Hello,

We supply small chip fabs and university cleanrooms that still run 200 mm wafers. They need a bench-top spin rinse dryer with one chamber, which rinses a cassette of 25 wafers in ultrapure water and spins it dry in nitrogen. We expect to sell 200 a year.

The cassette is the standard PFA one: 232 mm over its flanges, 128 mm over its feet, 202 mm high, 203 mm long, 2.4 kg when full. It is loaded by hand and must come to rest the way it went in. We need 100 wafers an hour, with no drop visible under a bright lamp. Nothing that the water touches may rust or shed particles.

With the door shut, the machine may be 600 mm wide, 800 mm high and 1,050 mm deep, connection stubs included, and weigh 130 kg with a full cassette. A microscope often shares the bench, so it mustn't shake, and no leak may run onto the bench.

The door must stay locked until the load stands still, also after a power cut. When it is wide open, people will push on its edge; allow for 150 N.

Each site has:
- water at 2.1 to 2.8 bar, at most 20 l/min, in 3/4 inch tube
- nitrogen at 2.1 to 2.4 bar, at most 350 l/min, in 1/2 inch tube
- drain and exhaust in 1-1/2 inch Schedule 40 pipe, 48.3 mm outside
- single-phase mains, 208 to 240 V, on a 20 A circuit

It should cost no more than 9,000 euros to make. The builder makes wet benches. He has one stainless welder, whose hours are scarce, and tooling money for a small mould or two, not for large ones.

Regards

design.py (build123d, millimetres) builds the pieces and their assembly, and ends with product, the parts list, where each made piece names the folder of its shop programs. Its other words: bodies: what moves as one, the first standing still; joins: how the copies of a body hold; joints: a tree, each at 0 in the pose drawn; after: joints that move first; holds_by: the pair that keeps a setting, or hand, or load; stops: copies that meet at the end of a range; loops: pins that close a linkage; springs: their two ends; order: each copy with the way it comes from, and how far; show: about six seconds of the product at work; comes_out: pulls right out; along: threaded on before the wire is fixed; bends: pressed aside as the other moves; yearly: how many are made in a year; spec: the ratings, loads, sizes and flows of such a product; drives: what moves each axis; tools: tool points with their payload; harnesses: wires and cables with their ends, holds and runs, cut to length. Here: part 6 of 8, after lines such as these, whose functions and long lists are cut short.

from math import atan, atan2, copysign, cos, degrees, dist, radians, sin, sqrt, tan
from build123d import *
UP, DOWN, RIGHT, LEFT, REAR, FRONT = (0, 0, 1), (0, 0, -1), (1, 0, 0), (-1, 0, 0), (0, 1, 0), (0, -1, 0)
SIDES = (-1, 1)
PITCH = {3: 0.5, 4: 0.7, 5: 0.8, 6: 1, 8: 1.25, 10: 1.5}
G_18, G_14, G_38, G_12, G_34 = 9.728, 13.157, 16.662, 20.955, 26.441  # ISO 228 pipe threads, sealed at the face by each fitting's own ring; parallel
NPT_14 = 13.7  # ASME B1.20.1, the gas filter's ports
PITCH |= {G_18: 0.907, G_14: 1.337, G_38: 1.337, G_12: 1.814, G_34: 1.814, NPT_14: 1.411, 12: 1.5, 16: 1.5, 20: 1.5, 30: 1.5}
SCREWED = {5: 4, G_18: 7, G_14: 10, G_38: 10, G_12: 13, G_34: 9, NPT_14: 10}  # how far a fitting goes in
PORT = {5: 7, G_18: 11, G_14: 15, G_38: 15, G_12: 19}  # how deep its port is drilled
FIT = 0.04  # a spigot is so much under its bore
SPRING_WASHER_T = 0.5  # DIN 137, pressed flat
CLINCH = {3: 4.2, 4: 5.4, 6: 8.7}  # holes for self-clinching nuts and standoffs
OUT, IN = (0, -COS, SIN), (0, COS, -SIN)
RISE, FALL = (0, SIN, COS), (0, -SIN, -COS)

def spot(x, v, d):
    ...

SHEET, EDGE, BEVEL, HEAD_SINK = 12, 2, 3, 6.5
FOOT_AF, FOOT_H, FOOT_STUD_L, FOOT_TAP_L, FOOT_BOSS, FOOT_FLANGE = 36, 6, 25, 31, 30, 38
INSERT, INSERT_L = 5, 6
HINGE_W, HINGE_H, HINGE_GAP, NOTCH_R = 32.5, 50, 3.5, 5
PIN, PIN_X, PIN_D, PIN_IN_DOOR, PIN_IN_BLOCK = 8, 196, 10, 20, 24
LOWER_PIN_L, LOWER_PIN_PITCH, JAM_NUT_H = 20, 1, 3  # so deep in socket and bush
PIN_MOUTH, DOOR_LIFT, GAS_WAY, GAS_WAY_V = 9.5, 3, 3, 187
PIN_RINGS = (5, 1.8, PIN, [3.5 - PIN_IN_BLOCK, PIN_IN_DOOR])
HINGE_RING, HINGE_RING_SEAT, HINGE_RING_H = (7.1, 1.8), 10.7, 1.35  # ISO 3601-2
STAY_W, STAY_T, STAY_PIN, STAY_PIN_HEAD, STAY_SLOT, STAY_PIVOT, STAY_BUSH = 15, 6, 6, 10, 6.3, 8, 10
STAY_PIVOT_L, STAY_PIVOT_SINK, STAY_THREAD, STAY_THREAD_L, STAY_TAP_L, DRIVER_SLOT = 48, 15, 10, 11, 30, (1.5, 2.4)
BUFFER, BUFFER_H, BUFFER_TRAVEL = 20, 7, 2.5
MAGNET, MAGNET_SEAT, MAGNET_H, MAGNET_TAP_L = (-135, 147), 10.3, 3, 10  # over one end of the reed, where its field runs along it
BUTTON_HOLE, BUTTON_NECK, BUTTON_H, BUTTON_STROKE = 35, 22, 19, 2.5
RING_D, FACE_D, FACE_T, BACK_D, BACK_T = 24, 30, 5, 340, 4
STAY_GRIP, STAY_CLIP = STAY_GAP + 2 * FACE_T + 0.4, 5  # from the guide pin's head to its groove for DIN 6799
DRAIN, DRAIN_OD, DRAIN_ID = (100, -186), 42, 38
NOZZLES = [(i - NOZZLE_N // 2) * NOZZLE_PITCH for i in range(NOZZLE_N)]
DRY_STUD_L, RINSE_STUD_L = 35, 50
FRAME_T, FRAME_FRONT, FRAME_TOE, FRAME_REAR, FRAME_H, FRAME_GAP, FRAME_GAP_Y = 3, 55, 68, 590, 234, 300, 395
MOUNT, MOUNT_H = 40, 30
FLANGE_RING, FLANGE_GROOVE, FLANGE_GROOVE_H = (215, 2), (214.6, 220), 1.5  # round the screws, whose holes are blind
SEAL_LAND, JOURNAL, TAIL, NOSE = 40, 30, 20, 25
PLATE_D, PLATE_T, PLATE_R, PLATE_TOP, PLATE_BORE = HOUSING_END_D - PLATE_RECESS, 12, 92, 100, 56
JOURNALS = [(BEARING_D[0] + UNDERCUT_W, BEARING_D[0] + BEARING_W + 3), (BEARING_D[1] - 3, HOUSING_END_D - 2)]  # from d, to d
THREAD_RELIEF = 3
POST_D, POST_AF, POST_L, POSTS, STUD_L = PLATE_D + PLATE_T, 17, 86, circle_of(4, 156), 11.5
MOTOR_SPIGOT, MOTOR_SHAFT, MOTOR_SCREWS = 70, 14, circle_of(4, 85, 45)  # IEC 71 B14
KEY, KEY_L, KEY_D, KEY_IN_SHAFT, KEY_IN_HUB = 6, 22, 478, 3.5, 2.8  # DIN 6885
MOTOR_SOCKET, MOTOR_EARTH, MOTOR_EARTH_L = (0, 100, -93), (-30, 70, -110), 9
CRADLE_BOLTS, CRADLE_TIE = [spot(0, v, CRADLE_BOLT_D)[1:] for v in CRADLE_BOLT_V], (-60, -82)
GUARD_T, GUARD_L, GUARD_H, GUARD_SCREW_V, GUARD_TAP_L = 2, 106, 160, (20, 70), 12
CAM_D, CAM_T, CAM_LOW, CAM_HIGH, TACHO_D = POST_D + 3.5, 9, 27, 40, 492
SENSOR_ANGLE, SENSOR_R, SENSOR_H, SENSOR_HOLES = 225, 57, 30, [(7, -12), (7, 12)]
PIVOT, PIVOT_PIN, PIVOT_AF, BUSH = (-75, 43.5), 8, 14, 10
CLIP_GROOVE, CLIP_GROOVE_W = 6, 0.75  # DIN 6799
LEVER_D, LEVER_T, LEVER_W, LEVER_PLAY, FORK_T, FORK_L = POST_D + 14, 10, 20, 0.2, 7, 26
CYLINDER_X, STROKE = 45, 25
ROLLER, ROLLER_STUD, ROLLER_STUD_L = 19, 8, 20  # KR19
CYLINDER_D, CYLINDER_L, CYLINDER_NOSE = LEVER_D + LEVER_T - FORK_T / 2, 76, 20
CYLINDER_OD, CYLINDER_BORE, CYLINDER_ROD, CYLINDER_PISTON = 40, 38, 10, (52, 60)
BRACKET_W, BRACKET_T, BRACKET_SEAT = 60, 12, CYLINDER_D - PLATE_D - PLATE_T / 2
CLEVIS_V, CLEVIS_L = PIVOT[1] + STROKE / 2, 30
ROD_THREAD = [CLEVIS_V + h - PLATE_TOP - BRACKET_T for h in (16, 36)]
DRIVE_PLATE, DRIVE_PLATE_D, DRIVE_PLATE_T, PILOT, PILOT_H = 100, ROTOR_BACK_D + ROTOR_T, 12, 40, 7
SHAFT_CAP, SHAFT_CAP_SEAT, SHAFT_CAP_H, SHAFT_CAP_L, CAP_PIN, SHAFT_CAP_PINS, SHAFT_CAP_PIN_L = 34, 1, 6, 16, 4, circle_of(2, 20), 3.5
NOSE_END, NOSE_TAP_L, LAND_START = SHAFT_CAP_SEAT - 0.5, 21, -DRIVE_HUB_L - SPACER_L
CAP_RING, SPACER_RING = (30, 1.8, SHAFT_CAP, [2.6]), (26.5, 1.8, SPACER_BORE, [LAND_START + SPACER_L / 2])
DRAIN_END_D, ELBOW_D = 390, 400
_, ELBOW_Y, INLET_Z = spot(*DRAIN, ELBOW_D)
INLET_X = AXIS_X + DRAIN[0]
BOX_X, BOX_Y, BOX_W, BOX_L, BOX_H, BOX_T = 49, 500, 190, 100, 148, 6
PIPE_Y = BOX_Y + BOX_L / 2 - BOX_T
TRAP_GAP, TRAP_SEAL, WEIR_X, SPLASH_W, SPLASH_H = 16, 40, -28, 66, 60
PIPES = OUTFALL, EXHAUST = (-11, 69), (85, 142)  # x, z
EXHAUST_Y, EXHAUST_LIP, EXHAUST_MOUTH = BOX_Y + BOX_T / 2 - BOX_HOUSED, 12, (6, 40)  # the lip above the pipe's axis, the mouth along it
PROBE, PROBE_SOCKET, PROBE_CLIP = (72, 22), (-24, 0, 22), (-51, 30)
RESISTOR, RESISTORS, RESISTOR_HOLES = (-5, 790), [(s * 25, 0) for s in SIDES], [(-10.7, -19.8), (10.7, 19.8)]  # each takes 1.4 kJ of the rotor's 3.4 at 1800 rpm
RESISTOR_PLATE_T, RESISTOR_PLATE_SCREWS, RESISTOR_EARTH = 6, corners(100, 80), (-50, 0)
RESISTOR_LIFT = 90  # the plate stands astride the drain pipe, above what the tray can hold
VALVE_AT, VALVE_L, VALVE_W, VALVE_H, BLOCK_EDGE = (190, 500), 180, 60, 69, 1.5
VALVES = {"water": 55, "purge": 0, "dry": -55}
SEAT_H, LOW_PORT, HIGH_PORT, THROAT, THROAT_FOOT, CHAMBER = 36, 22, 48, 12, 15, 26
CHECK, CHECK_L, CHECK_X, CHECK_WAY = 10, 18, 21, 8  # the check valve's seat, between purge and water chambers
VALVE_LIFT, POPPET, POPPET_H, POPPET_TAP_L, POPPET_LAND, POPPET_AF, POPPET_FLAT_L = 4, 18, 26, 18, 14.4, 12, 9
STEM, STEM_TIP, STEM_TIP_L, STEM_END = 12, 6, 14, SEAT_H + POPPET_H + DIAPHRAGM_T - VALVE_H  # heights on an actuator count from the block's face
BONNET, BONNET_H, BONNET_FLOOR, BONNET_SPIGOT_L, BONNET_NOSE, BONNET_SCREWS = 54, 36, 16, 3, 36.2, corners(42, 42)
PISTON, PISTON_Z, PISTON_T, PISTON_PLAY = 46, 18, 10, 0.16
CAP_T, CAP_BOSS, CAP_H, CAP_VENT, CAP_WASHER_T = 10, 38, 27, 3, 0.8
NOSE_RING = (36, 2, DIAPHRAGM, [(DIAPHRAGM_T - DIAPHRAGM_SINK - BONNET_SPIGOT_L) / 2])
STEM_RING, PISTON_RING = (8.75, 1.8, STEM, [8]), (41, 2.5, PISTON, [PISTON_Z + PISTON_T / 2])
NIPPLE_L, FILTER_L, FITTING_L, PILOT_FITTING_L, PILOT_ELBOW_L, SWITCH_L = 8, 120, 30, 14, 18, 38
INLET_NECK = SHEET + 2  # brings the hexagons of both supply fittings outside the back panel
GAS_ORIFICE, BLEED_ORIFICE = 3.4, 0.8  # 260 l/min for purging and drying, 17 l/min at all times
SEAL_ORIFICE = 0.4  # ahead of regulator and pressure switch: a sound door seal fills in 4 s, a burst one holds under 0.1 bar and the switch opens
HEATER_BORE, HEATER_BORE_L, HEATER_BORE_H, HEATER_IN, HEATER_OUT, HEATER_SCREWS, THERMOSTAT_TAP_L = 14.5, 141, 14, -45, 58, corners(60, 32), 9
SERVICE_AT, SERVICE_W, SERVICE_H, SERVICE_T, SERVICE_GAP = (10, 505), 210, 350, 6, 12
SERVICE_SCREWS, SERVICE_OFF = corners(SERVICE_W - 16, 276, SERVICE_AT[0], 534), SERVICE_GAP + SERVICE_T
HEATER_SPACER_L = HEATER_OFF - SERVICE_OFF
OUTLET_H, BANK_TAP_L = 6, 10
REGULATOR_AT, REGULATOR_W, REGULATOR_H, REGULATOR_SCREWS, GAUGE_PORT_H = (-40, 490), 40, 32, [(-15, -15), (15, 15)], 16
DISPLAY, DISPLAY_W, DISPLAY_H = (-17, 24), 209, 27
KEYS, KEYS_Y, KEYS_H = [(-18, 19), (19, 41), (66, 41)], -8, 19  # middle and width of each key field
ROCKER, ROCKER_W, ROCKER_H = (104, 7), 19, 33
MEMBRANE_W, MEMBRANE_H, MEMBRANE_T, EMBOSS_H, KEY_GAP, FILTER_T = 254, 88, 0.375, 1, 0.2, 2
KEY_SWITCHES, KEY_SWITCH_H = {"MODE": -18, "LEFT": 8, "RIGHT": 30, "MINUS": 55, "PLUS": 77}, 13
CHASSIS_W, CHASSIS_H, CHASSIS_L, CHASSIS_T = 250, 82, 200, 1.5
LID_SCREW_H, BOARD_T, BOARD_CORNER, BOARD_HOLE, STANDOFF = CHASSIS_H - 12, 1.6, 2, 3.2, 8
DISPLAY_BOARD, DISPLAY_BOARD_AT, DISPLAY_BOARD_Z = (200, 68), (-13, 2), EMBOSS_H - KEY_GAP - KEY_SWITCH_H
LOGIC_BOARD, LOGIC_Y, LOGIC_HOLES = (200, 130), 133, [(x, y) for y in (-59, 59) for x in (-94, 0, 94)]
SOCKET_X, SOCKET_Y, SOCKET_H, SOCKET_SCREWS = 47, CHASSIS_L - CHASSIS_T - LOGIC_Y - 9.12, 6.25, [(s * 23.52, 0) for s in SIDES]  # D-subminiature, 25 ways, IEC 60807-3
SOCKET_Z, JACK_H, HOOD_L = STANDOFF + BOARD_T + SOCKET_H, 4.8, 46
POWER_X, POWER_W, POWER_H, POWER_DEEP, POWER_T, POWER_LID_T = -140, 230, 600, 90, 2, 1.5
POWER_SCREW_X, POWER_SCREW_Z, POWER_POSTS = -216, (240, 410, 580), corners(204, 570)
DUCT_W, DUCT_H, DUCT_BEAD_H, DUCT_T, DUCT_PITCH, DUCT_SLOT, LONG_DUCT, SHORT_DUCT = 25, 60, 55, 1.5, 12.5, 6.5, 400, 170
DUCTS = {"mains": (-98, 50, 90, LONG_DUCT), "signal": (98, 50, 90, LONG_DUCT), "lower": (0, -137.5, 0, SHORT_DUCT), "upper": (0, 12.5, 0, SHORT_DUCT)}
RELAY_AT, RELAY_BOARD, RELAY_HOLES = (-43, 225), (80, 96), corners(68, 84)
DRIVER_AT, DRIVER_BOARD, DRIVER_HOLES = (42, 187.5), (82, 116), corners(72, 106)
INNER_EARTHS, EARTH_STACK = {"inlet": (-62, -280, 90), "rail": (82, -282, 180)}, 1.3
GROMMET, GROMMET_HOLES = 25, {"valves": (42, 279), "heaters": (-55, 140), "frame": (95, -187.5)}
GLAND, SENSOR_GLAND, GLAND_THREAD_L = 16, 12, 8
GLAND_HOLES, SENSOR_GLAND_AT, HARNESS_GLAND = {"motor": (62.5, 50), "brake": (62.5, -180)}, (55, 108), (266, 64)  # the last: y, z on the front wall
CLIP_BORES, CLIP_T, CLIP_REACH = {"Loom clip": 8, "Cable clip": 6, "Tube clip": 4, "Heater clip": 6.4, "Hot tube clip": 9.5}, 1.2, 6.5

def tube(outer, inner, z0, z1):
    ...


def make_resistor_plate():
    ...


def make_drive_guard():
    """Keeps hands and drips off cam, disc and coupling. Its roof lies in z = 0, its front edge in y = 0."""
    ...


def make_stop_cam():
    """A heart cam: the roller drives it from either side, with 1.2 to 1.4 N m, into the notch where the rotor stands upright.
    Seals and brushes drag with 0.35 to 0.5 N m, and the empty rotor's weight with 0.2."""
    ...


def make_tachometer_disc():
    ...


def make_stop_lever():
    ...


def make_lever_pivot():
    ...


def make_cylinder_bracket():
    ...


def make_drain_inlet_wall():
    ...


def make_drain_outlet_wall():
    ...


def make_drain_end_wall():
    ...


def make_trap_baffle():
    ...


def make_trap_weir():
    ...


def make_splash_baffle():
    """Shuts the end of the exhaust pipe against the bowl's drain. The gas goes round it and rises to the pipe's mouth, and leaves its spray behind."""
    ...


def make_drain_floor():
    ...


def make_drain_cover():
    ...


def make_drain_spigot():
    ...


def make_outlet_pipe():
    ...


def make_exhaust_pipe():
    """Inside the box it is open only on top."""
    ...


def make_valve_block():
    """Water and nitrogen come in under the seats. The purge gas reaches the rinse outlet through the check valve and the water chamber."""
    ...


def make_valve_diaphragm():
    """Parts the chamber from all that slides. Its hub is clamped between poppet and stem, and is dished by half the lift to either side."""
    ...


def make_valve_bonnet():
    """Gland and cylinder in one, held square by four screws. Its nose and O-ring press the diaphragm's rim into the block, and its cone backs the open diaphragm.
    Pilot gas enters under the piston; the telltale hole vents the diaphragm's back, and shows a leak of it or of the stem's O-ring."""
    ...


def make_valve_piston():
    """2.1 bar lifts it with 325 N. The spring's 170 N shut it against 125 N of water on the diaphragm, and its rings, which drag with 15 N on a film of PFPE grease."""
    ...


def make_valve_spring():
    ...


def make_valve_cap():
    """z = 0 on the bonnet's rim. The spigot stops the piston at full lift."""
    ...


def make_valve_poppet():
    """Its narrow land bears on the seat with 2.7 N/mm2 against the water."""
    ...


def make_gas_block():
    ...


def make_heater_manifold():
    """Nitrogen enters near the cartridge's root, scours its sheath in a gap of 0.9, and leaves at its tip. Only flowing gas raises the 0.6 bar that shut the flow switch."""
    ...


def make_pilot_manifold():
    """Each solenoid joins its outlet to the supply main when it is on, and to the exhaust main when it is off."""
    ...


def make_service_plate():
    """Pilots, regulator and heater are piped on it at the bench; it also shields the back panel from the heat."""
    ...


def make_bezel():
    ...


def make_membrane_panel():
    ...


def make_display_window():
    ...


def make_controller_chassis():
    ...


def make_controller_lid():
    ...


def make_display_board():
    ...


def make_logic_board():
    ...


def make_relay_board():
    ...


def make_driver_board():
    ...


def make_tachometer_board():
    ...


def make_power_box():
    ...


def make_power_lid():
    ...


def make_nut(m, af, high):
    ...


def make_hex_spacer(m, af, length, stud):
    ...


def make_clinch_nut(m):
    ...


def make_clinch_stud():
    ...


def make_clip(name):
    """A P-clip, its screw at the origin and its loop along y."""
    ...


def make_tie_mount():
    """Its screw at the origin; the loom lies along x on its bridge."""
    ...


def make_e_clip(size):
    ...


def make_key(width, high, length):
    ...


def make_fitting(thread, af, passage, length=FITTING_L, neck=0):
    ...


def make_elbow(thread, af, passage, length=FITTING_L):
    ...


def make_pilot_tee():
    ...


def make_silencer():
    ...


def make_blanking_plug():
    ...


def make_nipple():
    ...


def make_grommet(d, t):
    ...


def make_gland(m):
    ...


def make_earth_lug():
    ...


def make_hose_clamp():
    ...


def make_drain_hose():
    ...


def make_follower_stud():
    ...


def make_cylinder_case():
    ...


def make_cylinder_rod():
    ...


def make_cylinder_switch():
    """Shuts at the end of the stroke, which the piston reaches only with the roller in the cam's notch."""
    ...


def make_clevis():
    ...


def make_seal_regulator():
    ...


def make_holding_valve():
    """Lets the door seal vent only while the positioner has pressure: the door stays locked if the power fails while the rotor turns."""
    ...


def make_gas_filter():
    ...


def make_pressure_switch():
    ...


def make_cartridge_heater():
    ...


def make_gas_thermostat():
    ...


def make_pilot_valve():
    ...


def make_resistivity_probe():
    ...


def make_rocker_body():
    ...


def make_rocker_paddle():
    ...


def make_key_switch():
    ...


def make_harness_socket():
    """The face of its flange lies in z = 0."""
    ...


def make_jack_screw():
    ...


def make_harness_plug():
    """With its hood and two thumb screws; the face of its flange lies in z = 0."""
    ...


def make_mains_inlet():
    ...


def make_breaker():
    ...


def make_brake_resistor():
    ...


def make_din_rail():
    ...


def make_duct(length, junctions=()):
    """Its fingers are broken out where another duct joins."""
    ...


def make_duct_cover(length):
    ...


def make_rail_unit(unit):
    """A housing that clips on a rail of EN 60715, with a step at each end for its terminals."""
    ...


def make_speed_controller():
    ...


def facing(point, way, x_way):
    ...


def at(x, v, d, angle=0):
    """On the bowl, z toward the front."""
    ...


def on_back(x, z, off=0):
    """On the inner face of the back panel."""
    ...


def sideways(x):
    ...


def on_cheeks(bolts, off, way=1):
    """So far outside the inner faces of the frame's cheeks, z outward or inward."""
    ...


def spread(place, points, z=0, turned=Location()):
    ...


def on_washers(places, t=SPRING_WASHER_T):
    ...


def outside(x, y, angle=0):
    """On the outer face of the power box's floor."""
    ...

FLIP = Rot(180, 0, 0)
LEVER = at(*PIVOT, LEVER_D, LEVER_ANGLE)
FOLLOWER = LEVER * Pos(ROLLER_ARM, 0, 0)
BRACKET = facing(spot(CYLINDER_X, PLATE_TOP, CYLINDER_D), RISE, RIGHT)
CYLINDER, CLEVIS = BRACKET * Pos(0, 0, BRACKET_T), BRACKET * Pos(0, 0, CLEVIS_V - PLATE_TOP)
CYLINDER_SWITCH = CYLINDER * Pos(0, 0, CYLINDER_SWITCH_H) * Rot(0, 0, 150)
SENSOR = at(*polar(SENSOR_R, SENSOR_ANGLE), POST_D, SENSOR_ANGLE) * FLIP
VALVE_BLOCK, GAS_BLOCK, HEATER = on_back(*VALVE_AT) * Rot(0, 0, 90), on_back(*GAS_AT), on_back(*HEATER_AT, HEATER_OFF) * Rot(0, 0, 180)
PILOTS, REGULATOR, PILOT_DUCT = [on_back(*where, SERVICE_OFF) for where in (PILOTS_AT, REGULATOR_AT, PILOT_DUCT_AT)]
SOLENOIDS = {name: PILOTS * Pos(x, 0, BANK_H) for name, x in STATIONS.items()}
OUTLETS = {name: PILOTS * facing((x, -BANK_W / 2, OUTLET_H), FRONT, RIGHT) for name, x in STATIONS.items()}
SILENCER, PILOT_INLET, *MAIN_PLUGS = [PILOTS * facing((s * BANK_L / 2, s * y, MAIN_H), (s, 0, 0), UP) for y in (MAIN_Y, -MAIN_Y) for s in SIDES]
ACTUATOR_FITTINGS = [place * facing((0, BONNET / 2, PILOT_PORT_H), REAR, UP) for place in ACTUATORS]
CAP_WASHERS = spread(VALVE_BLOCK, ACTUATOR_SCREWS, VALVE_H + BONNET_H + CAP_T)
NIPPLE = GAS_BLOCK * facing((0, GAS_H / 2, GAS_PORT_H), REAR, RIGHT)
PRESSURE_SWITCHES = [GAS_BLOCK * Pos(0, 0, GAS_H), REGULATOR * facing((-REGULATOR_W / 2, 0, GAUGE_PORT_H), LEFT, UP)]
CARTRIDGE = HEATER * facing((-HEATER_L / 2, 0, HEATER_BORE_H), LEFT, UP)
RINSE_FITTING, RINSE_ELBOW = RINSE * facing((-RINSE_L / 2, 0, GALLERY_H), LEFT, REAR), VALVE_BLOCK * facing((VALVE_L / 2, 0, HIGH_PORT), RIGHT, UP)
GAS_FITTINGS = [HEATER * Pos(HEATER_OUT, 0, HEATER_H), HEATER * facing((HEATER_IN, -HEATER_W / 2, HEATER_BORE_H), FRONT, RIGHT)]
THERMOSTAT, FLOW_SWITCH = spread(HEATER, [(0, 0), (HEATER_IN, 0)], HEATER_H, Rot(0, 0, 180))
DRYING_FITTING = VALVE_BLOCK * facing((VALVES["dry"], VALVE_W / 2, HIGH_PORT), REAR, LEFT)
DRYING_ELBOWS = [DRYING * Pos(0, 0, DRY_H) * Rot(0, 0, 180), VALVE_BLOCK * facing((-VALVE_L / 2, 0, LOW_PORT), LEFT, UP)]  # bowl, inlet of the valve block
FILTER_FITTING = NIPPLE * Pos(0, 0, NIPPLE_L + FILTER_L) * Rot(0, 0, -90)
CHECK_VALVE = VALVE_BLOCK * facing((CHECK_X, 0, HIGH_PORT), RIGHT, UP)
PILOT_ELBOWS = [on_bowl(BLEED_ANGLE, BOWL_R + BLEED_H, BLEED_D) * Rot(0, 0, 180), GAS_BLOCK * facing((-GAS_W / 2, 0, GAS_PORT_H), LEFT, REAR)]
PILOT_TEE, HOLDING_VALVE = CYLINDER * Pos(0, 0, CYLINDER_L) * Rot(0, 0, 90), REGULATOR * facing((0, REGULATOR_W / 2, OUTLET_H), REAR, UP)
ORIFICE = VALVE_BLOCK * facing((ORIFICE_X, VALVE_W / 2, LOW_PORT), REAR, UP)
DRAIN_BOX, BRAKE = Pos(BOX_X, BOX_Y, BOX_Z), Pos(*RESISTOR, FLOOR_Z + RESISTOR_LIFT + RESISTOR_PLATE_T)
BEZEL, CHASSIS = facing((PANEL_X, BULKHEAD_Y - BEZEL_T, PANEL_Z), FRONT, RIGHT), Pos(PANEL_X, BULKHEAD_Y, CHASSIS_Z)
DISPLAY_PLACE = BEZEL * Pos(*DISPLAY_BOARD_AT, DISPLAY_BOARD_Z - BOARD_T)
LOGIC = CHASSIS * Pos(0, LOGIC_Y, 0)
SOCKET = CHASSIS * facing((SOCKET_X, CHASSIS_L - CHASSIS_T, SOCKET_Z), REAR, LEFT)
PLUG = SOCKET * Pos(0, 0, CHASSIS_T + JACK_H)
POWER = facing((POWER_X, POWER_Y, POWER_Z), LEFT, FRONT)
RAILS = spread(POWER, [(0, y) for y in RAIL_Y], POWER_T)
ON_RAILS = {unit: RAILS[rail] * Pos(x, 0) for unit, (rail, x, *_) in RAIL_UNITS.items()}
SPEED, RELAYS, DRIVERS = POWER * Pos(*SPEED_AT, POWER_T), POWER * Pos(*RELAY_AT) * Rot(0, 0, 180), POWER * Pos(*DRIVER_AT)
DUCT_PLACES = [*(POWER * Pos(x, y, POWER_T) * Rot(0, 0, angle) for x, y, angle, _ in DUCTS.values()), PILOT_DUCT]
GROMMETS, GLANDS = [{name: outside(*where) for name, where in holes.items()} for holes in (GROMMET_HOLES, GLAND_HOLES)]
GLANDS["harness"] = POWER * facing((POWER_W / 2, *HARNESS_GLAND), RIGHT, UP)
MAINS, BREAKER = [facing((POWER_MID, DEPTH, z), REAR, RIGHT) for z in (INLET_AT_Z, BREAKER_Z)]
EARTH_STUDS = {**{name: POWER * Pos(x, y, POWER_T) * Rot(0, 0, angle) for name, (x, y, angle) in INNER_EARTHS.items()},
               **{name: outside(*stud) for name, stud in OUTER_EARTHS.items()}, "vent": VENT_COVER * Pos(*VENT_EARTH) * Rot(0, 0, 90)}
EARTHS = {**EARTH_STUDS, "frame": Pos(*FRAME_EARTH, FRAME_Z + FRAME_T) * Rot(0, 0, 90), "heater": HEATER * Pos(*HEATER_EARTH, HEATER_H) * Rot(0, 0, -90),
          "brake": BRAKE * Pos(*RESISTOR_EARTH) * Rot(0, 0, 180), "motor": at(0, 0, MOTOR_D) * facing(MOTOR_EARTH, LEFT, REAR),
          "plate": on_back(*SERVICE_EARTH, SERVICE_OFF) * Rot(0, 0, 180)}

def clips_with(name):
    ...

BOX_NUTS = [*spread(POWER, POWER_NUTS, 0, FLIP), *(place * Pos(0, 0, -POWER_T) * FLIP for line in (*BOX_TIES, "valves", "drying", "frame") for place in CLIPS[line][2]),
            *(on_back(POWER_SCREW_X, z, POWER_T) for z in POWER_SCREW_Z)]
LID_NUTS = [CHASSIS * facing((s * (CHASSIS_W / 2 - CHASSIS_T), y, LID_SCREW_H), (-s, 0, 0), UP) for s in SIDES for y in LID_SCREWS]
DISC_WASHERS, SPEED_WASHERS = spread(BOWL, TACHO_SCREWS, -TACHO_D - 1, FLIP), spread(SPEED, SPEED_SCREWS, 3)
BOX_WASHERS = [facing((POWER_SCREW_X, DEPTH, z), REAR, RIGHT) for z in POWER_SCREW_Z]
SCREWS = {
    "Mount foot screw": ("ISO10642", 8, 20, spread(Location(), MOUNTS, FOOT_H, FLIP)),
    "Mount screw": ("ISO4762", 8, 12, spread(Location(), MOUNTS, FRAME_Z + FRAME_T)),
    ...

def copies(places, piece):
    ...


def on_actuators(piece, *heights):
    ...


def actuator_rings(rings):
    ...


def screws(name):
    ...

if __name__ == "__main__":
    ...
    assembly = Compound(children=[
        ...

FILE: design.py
        *copies(on_cheeks(CRADLE_BOLTS, FRAME_T), tube(12, 6.4, 0, 1.6)),  # Cradle washer
        facing(spot(0, PLATE_TOP + GUARD_T, PLATE_D), FALL, RIGHT) * make_drive_guard(),  # Drive guard-1

        facing(spot(0, KEY_IN_SHAFT - TAIL / 2, KEY_D), FALL, IN) * make_key(KEY, KEY, KEY_L),  # Cam key-1
        at(0, 0, CAM_D) * make_stop_cam(),  # Stop cam-1
        at(0, 0, TACHO_D) * make_tachometer_disc(),  # Tachometer disc-1
        *copies(DISC_WASHERS, tube(7, 3.2, 0, SPRING_WASHER_T)),  # Disc washer
        *copies(spread(SENSOR, SENSOR_HOLES), make_hex_spacer(3, 5.5, SENSOR_H, 6)),  # Sensor spacer
        SENSOR * Pos(0, 0, SENSOR_H) * make_tachometer_board(),  # Tachometer board-1
        at(*PIVOT, POST_D) * make_lever_pivot(),  # Lever pivot-1
        at(*PIVOT, LEVER_D + LEVER_T + LEVER_PLAY + CLIP_GROOVE_W) * make_e_clip(CLIP_GROOVE),  # Pivot clip-1
        LEVER * make_stop_lever(),  # Stop lever-1
        LEVER * tube(BUSH + 0.03, PIVOT_PIN, -LEVER_T, 0),  # Lever bush-1
        FOLLOWER * make_follower_stud(),  # Follower stud-1
        FOLLOWER * tube(ROLLER, 10.06, 0.6, 11.6),  # Follower roller-1
        FOLLOWER * Pos(0, 0, -LEVER_T) * FLIP * tube(16, 8.4, 0, 1.6),  # Follower washer-1
        FOLLOWER * Pos(0, 0, -LEVER_T - 1.6) * FLIP * make_nut(8, 13, 6.8),  # Follower nut-1
        BRACKET * make_cylinder_bracket(),  # Cylinder bracket-1
        CYLINDER * make_cylinder_case(),  # Cylinder case-1
        CYLINDER * make_cylinder_rod(),  # Cylinder rod-1
        CYLINDER_SWITCH * make_cylinder_switch(),  # Cylinder switch-1
        CLEVIS * make_clevis(),  # Clevis-1
        CLEVIS * Pos(0, 0, CLEVIS_L) * make_nut(8, 13, 4),  # Clevis lock nut-1

        Pos(INLET_X, ELBOW_Y, INLET_Z) * make_drain_hose(),  # Drain hose-1
        *copies([facing(spot(*DRAIN, DRAIN_END_D - 10), OUT, LEFT), facing((INLET_X, ELBOW_Y + 20, INLET_Z), FRONT, LEFT)], make_hose_clamp()),  # Hose clamp
        facing((INLET_X, BOX_Y - BOX_L / 2 + BOX_T, INLET_Z), FRONT, RIGHT) * make_drain_spigot(),  # Drain spigot-1
        DRAIN_BOX * facing((0, (BOX_T - BOX_L) / 2, 0), FRONT, RIGHT) * make_drain_inlet_wall(),  # Drain inlet wall-1
        DRAIN_BOX * facing((0, (BOX_L - BOX_T) / 2, 0), FRONT, RIGHT) * make_drain_outlet_wall(),  # Drain outlet wall-1
        *copies([DRAIN_BOX * sideways(s * (BOX_W - BOX_T) / 2) for s in SIDES], make_drain_end_wall()),  # Drain end wall
        DRAIN_BOX * Pos(0, 0, -BOX_T) * make_drain_floor(),  # Drain floor-1
        DRAIN_BOX * Pos(0, 0, BOX_H) * make_drain_cover(),  # Drain cover-1
        DRAIN_BOX * sideways(0) * make_trap_baffle(),  # Trap baffle-1
        DRAIN_BOX * facing((0, 0, 0), FRONT, RIGHT) * make_splash_baffle(),  # Splash baffle-1
        DRAIN_BOX * sideways(WEIR_X) * make_trap_weir(),  # Trap weir-1
        facing((OUTFALL[0], PIPE_Y, OUTFALL[1]), REAR, LEFT) * make_outlet_pipe(),  # Outlet pipe-1
        facing((EXHAUST[0], EXHAUST_Y, EXHAUST[1]), REAR, LEFT) * make_exhaust_pipe(),  # Exhaust pipe-1
        DRAIN_BOX * Pos(*PROBE, BOX_H + SHEET) * make_resistivity_probe(),  # Resistivity probe-1

        VALVE_BLOCK * make_valve_block(),  # Valve block-1
        *on_actuators(make_valve_diaphragm(), 0),  # Valve diaphragm
        *on_actuators(make_valve_bonnet(), 0),  # Valve bonnet
        *on_actuators(make_valve_piston(), 0),  # Valve piston
        *on_actuators(make_valve_spring(), PISTON_Z + PISTON_T),  # Valve spring
        *on_actuators(make_valve_cap(), BONNET_H),  # Valve cap
        *copies(CAP_WASHERS, tube(9, 4.3, 0, CAP_WASHER_T)),  # Bonnet washer
        *actuator_rings(NOSE_RING),  # Bonnet O-ring
        *actuator_rings(STEM_RING),  # Stem O-ring
        *actuator_rings(PISTON_RING),  # Piston O-ring
        *copies([*ACTUATOR_FITTINGS, *(OUTLETS[name] for name in ("positioner", *VALVES))], make_fitting(5, 8, 2, PILOT_FITTING_L)),  # Bonnet fitting
        OUTLETS["seal"] * make_fitting(5, 8, SEAL_ORIFICE, PILOT_FITTING_L),  # Seal orifice-1
        *on_actuators(make_valve_poppet(), SEAT_H - VALVE_H),  # Valve poppet
        CHECK_VALVE * tube(CHECK + FIT, 6.4, 0, CHECK_L),  # Check valve-1
        VALVE_BLOCK * Pos(VALVES["water"], 0, 0) * FLIP * make_fitting(G_12, 30, 13, 48, INLET_NECK),  # Water inlet-1
        GAS_BLOCK * make_gas_block(),  # Gas block-1
        GAS_BLOCK * FLIP * make_fitting(G_38, 22, 9.5, 40, INLET_NECK),  # Nitrogen inlet-1
        NIPPLE * make_nipple(),  # Filter nipple-1
        NIPPLE * Pos(0, 0, NIPPLE_L) * make_gas_filter(),  # Gas filter-1
        FILTER_FITTING * make_elbow(NPT_14, 19, GAS_ORIFICE),  # Filter fitting-1
        *copies(PRESSURE_SWITCHES, make_pressure_switch()),  # Pressure switch
        *copies(spread(on_back(0, 0), SERVICE_SCREWS), make_hex_spacer(4, 8, SERVICE_GAP, 10)),  # Service plate spacer
        on_back(0, 0, SERVICE_GAP) * make_service_plate(),  # Service plate-1
        *copies(spread(HEATER, HEATER_SCREWS, -HEATER_SPACER_L), make_hex_spacer(5, 10, HEATER_SPACER_L, SERVICE_T)),  # Heater spacer
        HEATER * make_heater_manifold(),  # Heater manifold-1
        CARTRIDGE * make_cartridge_heater(),  # Cartridge heater-1
        THERMOSTAT * make_gas_thermostat(),  # Gas thermostat-1
        FLOW_SWITCH * make_pressure_switch(),  # Flow switch-1
        PILOTS * make_pilot_manifold(),  # Pilot manifold-1
        *copies(SOLENOIDS.values(), make_pilot_valve()),  # Pilot valve
        SILENCER * make_silencer(),  # Silencer-1
        *copies(MAIN_PLUGS, make_blanking_plug()),  # Blanking plug
        REGULATOR * make_seal_regulator(),  # Seal regulator-1
        HOLDING_VALVE * make_holding_valve(),  # Holding valve-1
        PILOT_TEE * make_pilot_tee(),  # Pilot tee-1
        RINSE_FITTING * make_fitting(G_38, 22, 9.5),  # Rinse fitting-1
        RINSE_ELBOW * make_elbow(G_38, 22, 9.5),  # Rinse elbow-1
        *copies(DRYING_ELBOWS, make_elbow(G_14, 19, 6.4)),  # Drying elbow
        DRYING_FITTING * make_fitting(G_14, 19, 6.4),  # Drying fitting-1
        *copies(GAS_FITTINGS, make_fitting(G_14, 19, 6.4)),  # Gas fitting
        PILOT_INLET * make_fitting(G_18, 14, 2.5, PILOT_FITTING_L),  # Pilot fitting-1
        *copies(PILOT_ELBOWS, make_elbow(G_18, 13, 2.5, PILOT_ELBOW_L)),  # Pilot elbow
        ORIFICE * make_fitting(G_18, 14, BLEED_ORIFICE, PILOT_FITTING_L),  # Bleed orifice-1

        BEZEL * make_bezel(),  # Bezel-1
        BEZEL * make_membrane_panel(),  # Membrane panel-1
        BEZEL * Pos(*DISPLAY, MEMBRANE_T) * make_display_window(),  # Display window-1
        BEZEL * Pos(*ROCKER) * make_rocker_body(),  # Power switch-1
        BEZEL * Pos(*ROCKER) * make_rocker_paddle(),  # Power rocker-1
        DISPLAY_PLACE * make_display_board(),  # Display board-1
        *copies(spread(BEZEL, [(x, KEYS_Y) for x in KEY_SWITCHES.values()], DISPLAY_BOARD_Z), make_key_switch()),  # Key switch
        CHASSIS * make_controller_chassis(),  # Controller chassis-1
        CHASSIS * make_controller_lid(),  # Controller lid-1
        LOGIC * Pos(0, 0, STANDOFF) * make_logic_board(),  # Logic board-1
        *copies(spread(LOGIC, LOGIC_HOLES) + spread(RELAYS, RELAY_HOLES) + spread(DRIVERS, DRIVER_HOLES), tube(CLINCH[3], 3, 0, STANDOFF)),  # Standoff
        *copies(LID_NUTS, make_clinch_nut(3)),  # Chassis clinch nut
        SOCKET * make_harness_socket(),  # Harness socket-1
        *copies(spread(SOCKET, SOCKET_SCREWS, CHASSIS_T, Rot(0, 0, 30)), make_jack_screw()),  # Jack screw
        PLUG * make_harness_plug(),  # Harness plug-1

        POWER * make_power_box(),  # Power box-1
        *copies(BOX_NUTS, make_clinch_nut(4)),  # Box clinch nut
        *copies([place * Pos(0, 0, -POWER_T) for place in EARTH_STUDS.values()], make_clinch_stud()),  # Earth stud
        *copies(on_washers(EARTH_STUDS.values(), EARTH_STACK), make_nut(4, 7, 3.2)),  # Earth nut
        *copies(clips_with("Loom clip"), make_clip("Loom clip")),  # Loom clip
        *copies(clips_with("Cable clip"), make_clip("Cable clip")),  # Cable clip
        *copies(clips_with("Tube clip"), make_clip("Tube clip")),  # Tube clip
        *copies(clips_with("Heater clip"), make_clip("Heater clip")),  # Heater clip
        clips_with("Hot tube clip")[0] * make_clip("Hot tube clip"),  # Hot tube clip-1
        *copies(clips_with("Tie mount"), make_tie_mount()),  # Tie mount
        POWER * Pos(0, 0, POWER_DEEP + POWER_T) * make_power_lid(),  # Power lid-1
        *copies(spread(POWER, POWER_POSTS, POWER_T), make_hex_spacer(4, 8, POWER_DEEP, 6)),  # Lid spacer
        *copies(GROMMETS.values(), make_grommet(GROMMET, POWER_T)),  # Grommet
        *copies(GLANDS.values(), make_gland(GLAND)),  # Cable gland
        *copies([place * Pos(0, 0, -POWER_T) * FLIP for place in GLANDS.values()], make_nut(GLAND, 22, 5)),  # Gland nut
        outside(*SENSOR_GLAND_AT) * make_gland(SENSOR_GLAND),  # Sensor gland-1
        POWER * Pos(*SENSOR_GLAND_AT, POWER_T) * make_nut(SENSOR_GLAND, 17, 5),  # Sensor gland nut-1
        *copies(EARTHS.values(), tube(8, 4.3, 0, 0.5)),  # Earth lock washer
        *copies(on_washers(EARTHS.values()), make_earth_lug()),  # Earth lug
        *copies(RAILS, make_din_rail()),  # DIN rail
        *copies(DUCT_PLACES[:2], make_duct(LONG_DUCT, [DUCTS[name][1] - DUCTS["mains"][1] for name in ("lower", "upper")])),  # Long duct
        *copies(DUCT_PLACES[:2], make_duct_cover(LONG_DUCT)),  # Long duct cover
        *copies(DUCT_PLACES[2:], make_duct(SHORT_DUCT)),  # Short duct
        *copies(DUCT_PLACES[2:], make_duct_cover(SHORT_DUCT)),  # Short duct cover
        ON_RAILS["terminals"] * make_rail_unit("terminals"),  # Terminal block-1
        ON_RAILS["motor fuse"] * make_rail_unit("motor fuse"),  # Fuse holder-1
        ON_RAILS["heater fuse"] * make_rail_unit("heater fuse"),  # Fuse holder-2
        ON_RAILS["contactor"] * make_rail_unit("contactor"),  # Contactor-1
        ON_RAILS["filter"] * make_rail_unit("filter"),  # Mains filter-1
        ON_RAILS["supply"] * make_rail_unit("supply"),  # Power supply-1
        SPEED * make_speed_controller(),  # Speed controller-1

        *copies(SPEED_WASHERS + BOX_WASHERS, tube(9, 4.3, 0, SPRING_WASHER_T)),  # Power box washer
        RELAYS * Pos(0, 0, STANDOFF) * make_relay_board(),  # Relay board-1
        DRIVERS * Pos(0, 0, STANDOFF) * make_driver_board(),  # Driver board-1
        MAINS * make_mains_inlet(),  # Mains inlet-1
        BREAKER * make_breaker(),  # Breaker-1
        *copies(spread(BRAKE, RESISTOR_PLATE_SCREWS, -RESISTOR_PLATE_T - RESISTOR_LIFT), make_hex_spacer(4, 8, RESISTOR_LIFT, 10)),  # Resistor spacer
        BRAKE * Pos(0, 0, -RESISTOR_PLATE_T) * make_resistor_plate(),  # Resistor plate-1
        *copies(spread(BRAKE, RESISTORS), make_brake_resistor()),  # Brake resistor

        *screws("Mount foot screw"),  # Mount foot screw
        *screws("Mount screw"),  # Mount screw
        *screws("Frame bolt"),  # Frame bolt
        *screws("Shroud screw"),  # Shroud screw
        *screws("Hatch screw"),  # Hatch screw
        *screws("Cover screw"),  # Cover screw
        *screws("Hinge screw"),  # Hinge screw
        *screws("Window screw"),  # Window screw
        *screws("Handle screw"),  # Handle screw
        *screws("Door switch screw"),  # Door switch screw
        *screws("Magnet screw"),  # Magnet screw
        *screws("Flange screw"),  # Flange screw
        *screws("Retainer screw"),  # Retainer screw
        *screws("Housing screw"),  # Housing screw
        *screws("Plate screw"),  # Plate screw
        *screws("Post screw"),  # Post screw
        *screws("Cradle screw"),  # Cradle screw
        *screws("Cradle bolt"),  # Cradle bolt
        *screws("Guard screw"),  # Guard screw
        *screws("Motor screw"),  # Motor screw
        *screws("Rotor bolt"),  # Rotor bolt
        *screws("Rod screw"),  # Rod screw
        *screws("Cam screw"),  # Cam screw
        *screws("Disc screw"),  # Disc screw
        *screws("Sensor screw"),  # Sensor screw
        *screws("Bracket screw"),  # Bracket screw
        *screws("Drain box screw"),  # Drain box screw
        *screws("Leak switch screw"),  # Leak switch screw
        *screws("Resistor plate screw"),  # Resistor plate screw
        *screws("Resistor screw"),  # Resistor screw
        *screws("Valve block screw"),  # Valve block screw
        *screws("Bonnet screw"),  # Bonnet screw
        *screws("Gas block screw"),  # Gas block screw
        *screws("Heater screw"),  # Heater screw
        *screws("Service plate screw"),  # Service plate screw
        *screws("Pilot manifold screw"),  # Pilot manifold screw
        *screws("Pilot duct screw"),  # Pilot duct screw
        *screws("Regulator screw"),  # Regulator screw
        *screws("Vent screw"),  # Vent screw
        *screws("Fan screw"),  # Fan screw
        *screws("Power box screw"),  # Power box screw
        *screws("Inlet screw"),  # Inlet screw
        *screws("Rail screw"),  # Rail screw
        *screws("Speed controller screw"),  # Speed controller screw
        *screws("Duct screw"),  # Duct screw
        *screws("Box clip screw"),  # Box clip screw
        *screws("Frame clip screw"),  # Frame clip screw
        *screws("Panel clip screw"),  # Panel clip screw
        *screws("Manifold earth screw"),  # Manifold earth screw
        *screws("Frame earth screw"),  # Frame earth screw
        *screws("Brake earth screw"),  # Brake earth screw
        *screws("Motor earth screw"),  # Motor earth screw
        *screws("Plate earth screw"),  # Plate earth screw
        *screws("Power lid screw"),  # Power lid screw
        *screws("Power board screw"),  # Power board screw
        *screws("Logic board screw"),  # Logic board screw
        *screws("Display board screw"),  # Display board screw
        *screws("Chassis screw"),  # Chassis screw
        *screws("Controller lid screw"),  # Controller lid screw
        *screws("Bezel screw"),  # Bezel screw
    ])


# ---- Pieces
def numbered(name, last, first=1):
    return [f"{name}-{i}" for i in range(first, last + 1)]


def thread(d, start, end, male=True, where=(0, 0), pitch=None):
    return {"male": male, "d": d, "pitch": pitch or PITCH[d], "from": [*where, start], "to": [*where, end]}


def fitting_thread(d):
    return thread(d, 0, -SCREWED[d])


def made(material, finish, *names, **more):
    return {name: {"folder": name.lower().replace(" ", "_"), "material": material, "finish": finish, **more} for name in names}


def bought(what, material, finish, grams, *threads, **more):
    return {"bought": what, "material": material, "finish": finish, "grams": grams, **({"threads": list(threads)} if threads else {}), **more}


WHITE, NATURAL, BLACK, GREY, SLATE, STAINLESS = "#eceff2 plastic", "#ece8dc plastic", "black plastic", "grey plastic", "#59636d plastic", "stainless steel"
S304, S316, S17_4 = "stainless steel 304", "stainless steel 316L", "stainless steel 17-4PH"
MOTOR_NAME = "brushed DC motor 90 V 373 W 1800 rpm, IEC 71 B14, with suppression capacitors and M17 socket"
CYLINDER_NAME = f"pneumatic cylinder {CYLINDER_BORE} x {STROKE}, single acting, spring return, with magnetic piston"
COUPLING_NAME = "jaw coupling 40 x 50 with clamp hubs, bores 20 and 14, 10 N m"
FOLLOWER_NAME = "cam follower KR19"
STOP_NAME, START_NAME = "momentary push button switch 22 mm, red, 1 NC, 24 V, tabs 2.8", "momentary push button switch 22 mm, green, 1 NO, 24 V, tabs 2.8"
ROCKER_NAME = "snap-in rocker switch 19 x 33, 24 V 6 A, tabs 4.8"
BUTTON_THREAD = {"male": True, "d": BUTTON_NECK, "pitch": 1, "from": [0, 0, 0], "to": [0, 0, -16]}

PIECES = {
    **made("PP", WHITE, "Base floor", "Foot boss", "Plinth", "Left base rim", "Right base rim", "Back panel", "Cover cleat", "Left side panel", "Right side panel",
           "Shroud skirt", "Service hatch", "Top panel", "Bulkhead", "Controller shelf", "Front panel", "Fascia", "Door", "Upper hinge block", "Lower hinge block",
           "Rear trough"),
    **made(S17_4, STAINLESS, "Lower hinge pin", threads=[thread(PIN, -LOWER_PIN_L, HINGE_GAP, pitch=LOWER_PIN_PITCH)]),
    **made(S304, STAINLESS, "Door handle", "Upper hinge pin", "Vent cover", "Bottom frame", "Motor cradle", "Power box", "Power lid", "Tachometer disc", "Stop lever",
           "Bearing spacer", "Door stay", "Manifold clamp"),
    **made(S304, STAINLESS, "Lever pivot", threads=[thread(8, STUD_L, 2)]),
    **made(S17_4, STAINLESS, "Stay pivot", threads=[thread(STAY_THREAD, 0, STAY_THREAD_L)]),
    **made(S17_4, STAINLESS, "Stop cam", "Stay pin", "Shaft spacer"),
    **made(S316, STAINLESS, "Faceplate", "Bowl ring", "Bowl wall", "Drain trough", "Bowl back", "Seam ring", "Drain tube", "Bleed port", "Bowl lug", "Hinge post", "Stay lug",
           "Rotor plate", "Rotor ring", "Cassette support", "Retaining rod", "Drive plate", "Drive flange", "Seal retainer", "Heater manifold"),
    **made(S17_4, STAINLESS, "Rotor shaft", threads=[thread(JOURNAL, DRIVE_PLATE_D - JOURNALS[1][1] - THREAD_RELIEF, DRIVE_PLATE_D - CAM_D),
                                                     thread(10, NOSE_END, NOSE_END - NOSE_TAP_L + 2.5, False)]),
    **made(S316, STAINLESS, "Shaft cap", threads=[thread(10, -THREAD_RELIEF, -SHAFT_CAP_L)]),
    **made("aluminium 6061-T6", "aluminium", "Bearing housing", "Motor plate", "Cylinder bracket", "Resistor plate", "Service plate", "Pilot manifold"),
    **made("aluminium 6061-T6", "aluminium", "Positioner plate", threads=[thread(8, -PLATE_T, 0, False, PIVOT), *(thread(10, -PLATE_T, 0, False, p) for p in POSTS)]),
    **made(S304, STAINLESS, "Motor post", threads=[thread(10, STUD_L, 2.5)]),
    **made("aluminium 5052-H32", "aluminium", "Controller chassis", "Controller lid"),
    **made("acrylic", "#101418 clear", "Window"),
    **made("acrylic", "#3a1420 plastic", "Display window"),
    **made("ABS", BLACK, "Bezel"),
    **made("PC", "#0b141f plastic", "Membrane panel"),
    **made("PC", "clear", "Drive guard"),
    **made("silicone", "white rubber", "Rinse gasket"),
    **made("PVDF", NATURAL, "Drying manifold", "Gas block", "Nozzle swirler", "Valve block"),
    **made("PVC", GREY, "Valve bonnet", "Valve cap"),
    **made("PVDF", NATURAL, "Valve piston", threads=[thread(STEM_TIP, STEM_END - 2, STEM_END - STEM_TIP_L)]),
    **made("PTFE", WHITE, "Valve poppet", threads=[thread(STEM_TIP, POPPET_H, POPPET_H - STEM_TIP_L - 2, False)]),
    **made("PTFE", WHITE, "Valve diaphragm", flexible=True),
    **made("PVDF", NATURAL, "Rinse manifold", threads=[thread(G_18, 0, 12, False, (u, 0)) for u in NOZZLES]),
    **made("PVDF", NATURAL, "Spray nozzle", threads=[thread(G_18, -1, -13)]),
    **made("PTFE", WHITE, "Rod sleeve"),
    **made("PVC", GREY, "Drain inlet wall", "Drain outlet wall", "Drain end wall", "Drain floor", "Drain cover", "Trap baffle", "Trap weir", "Splash baffle", "Exhaust pipe"),
    **made("phosphor bronze", "bronze", "Door bush"),
    **made(S304, STAINLESS, "Hinge socket", threads=[thread(PIN, 0, -LOWER_PIN_L - DOOR_LIFT, False, pitch=LOWER_PIN_PITCH)]),
    **made("rubber FKM", "white rubber", "Door seal", "Seal closure", "Drying gasket"),
    **made(S304, STAINLESS, "Valve spring"),
    **made("PVC", GREY, "Drain spigot", "Outlet pipe"),
    **made("FR4", "green plastic", "Display board", "Logic board", "Driver board", "Relay board", "Tachometer board"),

    **{name: {"bought": f"{standard} M{m}x{length}", "finish": STAINLESS} for name, (standard, m, length, _) in SCREWS.items()},
    "Jam nut": bought(f"flat lock nut M8 x 1, 13 x {JAM_NUT_H}", S304, STAINLESS, 2, thread(PIN, 0, JAM_NUT_H, False, pitch=LOWER_PIN_PITCH)),
    "Clevis lock nut": {"bought": "ISO4035 M8", "finish": STAINLESS},
    "Manifold nut": {"bought": "ISO7040 M5", "finish": STAINLESS},
    "Manifold washer": {"bought": "ISO7089 M5", "finish": STAINLESS},
    "Bonnet washer": {"bought": "ISO7089 M4", "finish": STAINLESS},
    "Disc washer": {"bought": "DIN137 M3", "finish": STAINLESS},
    "Power box washer": {"bought": "DIN137 M4", "finish": STAINLESS},
    "Pivot clip": {"bought": f"DIN6799 {CLIP_GROOVE}"},
    "Stay clip": {"bought": f"DIN6799 {STAY_CLIP}", "finish": STAINLESS},
    "Stay washer": {"bought": "NYLON M6"},
    "Hatch insert": {"bought": f"INSERT M4x{INSERT_L}"},
    "Standoff": {"bought": "STANDOFF M3x8"},
    "Chassis clinch nut": {"bought": "CLINCH M3"},
    "Box clinch nut": {"bought": "CLINCH M4"},
    "Cradle clinch nut": {"bought": "CLINCH M6"},
    "Cradle washer": {"bought": "ISO7089 M6", "finish": STAINLESS},
    "Earth stud": {"bought": "STUD M4x10"},
    "Cable gland": {"bought": "GLAND M16", "finish": GREY},
    "Sensor gland": {"bought": "GLAND M12", "finish": GREY},
    "Earth nut": {"bought": "ISO4032 M4", "finish": STAINLESS},
    "Door magnet": bought(f"neodymium ring magnet 10 x {MAGNET_H}, countersunk for M3", "neodymium", "nickel", 1.3),
    **{f"{name} O-ring": {"bought": f"ORING {ring[0]}x{ring[1]}", "material": "rubber FKM"}
       for name, ring in (("Flange", FLANGE_RING), ("Spacer", SPACER_RING), ("Cap", CAP_RING), ("Bonnet", NOSE_RING), ("Stem", STEM_RING), ("Piston", PISTON_RING),
                          ("Pin", PIN_RINGS), ("Hinge", HINGE_RING))},
    "Follower nut": {"bought": "ISO4032 M8", "finish": STAINLESS},
    "Follower washer": {"bought": "ISO7089 M8", "finish": STAINLESS},
    "Bearing circlip": bought("internal circlip DIN 472 62 x 2", "spring steel", "blackened steel", 12, flexible=True),
    "Bearing outer ring": {"bought": "BEARING 6206"},
    "Bearing inner ring": {"bought": "BEARING 6206"},
    "Bearing lock nut": bought("self-locking shaft nut KM6, M30 x 1.5", "steel C45", "steel", 40, thread(30, 0, -7, False)),
    "Bearing wave washer": bought("bearing preload wave washer 61.5 x 52, free height 5", "spring steel", "blackened steel", 8),
    "Rod lock washer": bought("wedge-lock washer pair DIN 25201 M6", S316, STAINLESS, 0.9),
    "Rotor lock washer": bought("wedge-lock washer pair DIN 25201 M8", S316, STAINLESS, 1.2),
    "Cam key": bought("parallel key DIN 6885 A 6 x 6 x 22", S304, STAINLESS, 6),
    "Drive key": bought("parallel key DIN 6885 A 8 x 7 x 16", S316, STAINLESS, 6),
    **{name: bought(f"weld stud ISO 13918 PT M5 x {length}", S316, STAINLESS, round(length / 7), thread(5, length, 2))
       for name, length in (("Weld stud", DRY_STUD_L), ("Rinse stud", RINSE_STUD_L))},
    "Nozzle washer": bought("sealing washer for G1/8, 15 x 1, FKM", "rubber FKM", "white rubber", 0.2),
    "Snap stud": bought("nylon snap stud M4 for a hole of 8", "PA6", NATURAL, 1, thread(4, 0, -6)),
    "Sensor spacer": bought(f"hexagon spacer M3 x {SENSOR_H}", "brass C360", "nickel", 4, thread(3, 0, -6), thread(3, SENSOR_H, SENSOR_H - 7.5, False)),
    "Heater spacer": bought(f"insulating hexagon spacer M5 x {HEATER_SPACER_L}", "PEEK", "#b8a888 plastic", 2, thread(5, 0, -SERVICE_T),
                            thread(5, HEATER_SPACER_L, HEATER_SPACER_L - 12.5, False)),
    "Service plate spacer": bought(f"hexagon spacer M4 x {SERVICE_GAP}", S304, STAINLESS, 5, thread(4, 0, -10), thread(4, SERVICE_GAP, SERVICE_GAP - 10, False)),
    "Resistor spacer": bought(f"hexagon spacer M4 x {RESISTOR_LIFT}", S304, STAINLESS, 13, thread(4, 0, -10), thread(4, RESISTOR_LIFT, RESISTOR_LIFT - 10, False)),
    "Lid spacer": bought(f"hexagon spacer M4 x {POWER_DEEP}", S304, STAINLESS, 39, thread(4, 0, -6), thread(4, POWER_DEEP, POWER_DEEP - 10, False)),
    "Hinge sleeve": bought("flanged compression limiter sleeve for M6, 23.5 long", S304, STAINLESS, 5),
    "Lever bush": bought(f"plain bearing {PIVOT_PIN} x {BUSH} x {LEVER_T}", "sintered bronze", "bronze", 2),
    "Stay bush": bought(f"plain bearing {STAY_PIVOT} x {STAY_BUSH} x {STAY_T}, lined with PTFE", S316, STAINLESS, 1.2),
    "Stay buffer": bought(f"rubber buffer ring {BUFFER} x {STAY_PIN} x {BUFFER_H}, PU of 90 Shore A", "rubber PU", "black rubber", 2.4),
    "Bowl seal": bought("rotary shaft lip seal 40 x 62 x 8, FKM", "rubber FKM", "black rubber", 22),
    "Magnetic fluid seal": bought("magnetic-fluid shaft seal cartridge 40 x 62 x 20", S304, STAINLESS, 240),
    "Isolator": bought("rubber mount 40 x 30, M8 female both ends", "rubber NR", "black rubber", 85, thread(8, 0, 10, False), thread(8, MOUNT_H, MOUNT_H - 10, False)),
    "Levelling foot": bought(f"low levelling foot with hexagon pad {FOOT_AF}, M10 x {FOOT_STUD_L}, with a locking patch", S304, STAINLESS, 68, thread(10, 0, -FOOT_STUD_L)),
    "Tray drain": bought("PP hose fitting G3/4 for 1 in hose", "PP", NATURAL, 16, fitting_thread(G_34)),
    "Leak switch": bought("float leak switch, 1 NC, 24 V 0.5 A, opens at 3 mm of water, with leads", "PP", NATURAL, 25),
    "Door bumper": bought("screw-in bumper 12 x 10, M4", "PA6", NATURAL, 2, thread(4, 0, -FACE_T)),
    "Grommet": bought("cable grommet 25, for sheet of 2", "rubber EPDM", "black rubber", 3),
    "Gland nut": bought("gland lock nut M16 x 1.5", "PA6", GREY, 1, thread(GLAND, 0, 5, False)),
    "Sensor gland nut": bought("gland lock nut M12 x 1.5", "PA6", GREY, 0.8, thread(SENSOR_GLAND, 0, 5, False)),
    **{name: bought(f"nylon P-clip {CLIP_BORES[name]}", "PA6", NATURAL, 1) for name in ("Loom clip", "Cable clip", "Tube clip")},
    **{name: bought(f"stainless P-clip {CLIP_BORES[name]} with silicone liner", S304, STAINLESS, 3) for name in ("Heater clip", "Hot tube clip")},
    "Tie mount": bought("screw-on cable tie mount M4, for ties to 4.8", "PA6", NATURAL, 0.6),
    "Key switch": bought(f"tactile switch 6 x 6 x {KEY_SWITCH_H}, 12 V 50 mA", "PA6", BLACK, 0.4),
    "Harness socket": bought("D-subminiature socket, 25 ways, angled, with M3 nuts", "PBT-GF30", BLACK, 12, *(thread(3, 0, -4, False, p) for p in SOCKET_SCREWS)),
    "Harness plug": bought("D-subminiature plug, 25 ways, with hood and M3 thumb screws", "ABS", GREY, 30, *(thread(3, 0, -3, True, p) for p in SOCKET_SCREWS)),
    "Jack screw": bought("D-subminiature jack screw M3", "brass C360", "nickel", 1, thread(3, 0, -5), thread(3, JACK_H, 1, False)),
    "Faceplate grommet": bought("cable grommet 9, for plate of 5", "rubber EPDM", "black rubber", 0.5),
    "Earth lock washer": bought("serrated lock washer DIN 6798 A 4.3", S304, STAINLESS, 0.15),
    "Earth lug": bought("crimp ring terminal M4, 2.5 mm2", "copper", "tin", 1.5),
    "Drain hose": bought("silicone hose 41 x 4.5, 60 long", "silicone", "white rubber", 40),
    "Hose clamp": bought("worm-drive hose clip 40 to 60", S304, STAINLESS, 22),
    "Coupling shaft hub": bought(COUPLING_NAME, "aluminium 6061-T6", "aluminium", 52),
    "Coupling motor hub": bought(COUPLING_NAME, "aluminium 6061-T6", "aluminium", 60),
    "Coupling spider": bought(COUPLING_NAME, "rubber PU", "#c0281e plastic", 8),
    "Motor case": bought(MOTOR_NAME, "mild steel S235", "black paint", 6500, *(thread(6, 0, -12, False, p) for p in MOTOR_SCREWS),
                         {**thread(4, 0, 0, False), "from": list(MOTOR_EARTH), "to": [MOTOR_EARTH[0] + MOTOR_EARTH_L, *MOTOR_EARTH[1:]]}),
    "Motor shaft": bought(MOTOR_NAME, "steel C45", "steel", 3000),
    "Cylinder case": bought(CYLINDER_NAME, S304, STAINLESS, 260, thread(CYLINDER_NOSE, 0, -BRACKET_T), thread(G_18, CYLINDER_L, CYLINDER_L - PORT[G_18], False)),
    "Cylinder rod": bought(CYLINDER_NAME, S304, STAINLESS, 80, thread(8, *ROD_THREAD)),
    "Cylinder switch": bought(f"cylinder reed switch 24 V, with M8 socket and band clip {CYLINDER_OD}", "PA6", BLACK, 10),
    "Clevis": bought("clevis with pin DIN 71752 8 x 16, M8", S304, STAINLESS, 50, thread(8, CLEVIS_L, 16, False)),
    "Follower stud": bought(FOLLOWER_NAME, "bearing steel 100Cr6", "steel", 12, thread(ROLLER_STUD, -LEVER_T, -ROLLER_STUD_L)),
    "Follower roller": bought(FOLLOWER_NAME, "bearing steel 100Cr6", "steel", 17),
    "Bonnet fitting": bought("push-in fitting M5 for 4 mm tube", "PVDF", NATURAL, 2, fitting_thread(5)),
    "Seal orifice": bought(f"push-in fitting M5 for 4 mm tube, with orifice {SEAL_ORIFICE}", "PVDF", NATURAL, 2, fitting_thread(5)),
    "Check valve": bought(f"press-in check valve cartridge {CHECK} x {CHECK_L}, opens at 0.05 bar", "PVDF", NATURAL, 2),
    "Seal regulator": bought("pressure regulator with reverse flow, set to 1.4 bar, M5 to 4 mm tube, with gauge port G1/8", "acetal (POM)", BLACK, 90,
                             {**thread(G_18, 0, 0, False), "from": [-REGULATOR_W / 2, 0, GAUGE_PORT_H], "to": [PORT[G_18] - REGULATOR_W / 2, 0, GAUGE_PORT_H]},
                             {**thread(5, 0, 0, False), "from": [0, REGULATOR_W / 2, OUTLET_H], "to": [0, REGULATOR_W / 2 - PORT[5], OUTLET_H]}),
    "Water inlet": bought("PFA flare fitting G1/2 for 3/4 in tube, with panel neck", "PFA", NATURAL, 70, fitting_thread(G_12)),
    "Nitrogen inlet": bought("PFA flare fitting G3/8 for 1/2 in tube, with panel neck", "PFA", NATURAL, 36, fitting_thread(G_38)),
    "Rinse fitting": bought("PFA flare fitting G3/8 for 1/2 in tube", "PFA", NATURAL, 22, fitting_thread(G_38)),
    "Drying fitting": bought("PFA flare fitting G1/4 for 3/8 in tube", "PFA", NATURAL, 16, fitting_thread(G_14)),
    "Gas fitting": bought("compression fitting G1/4 for 3/8 in tube", S316, STAINLESS, 55, fitting_thread(G_14)),
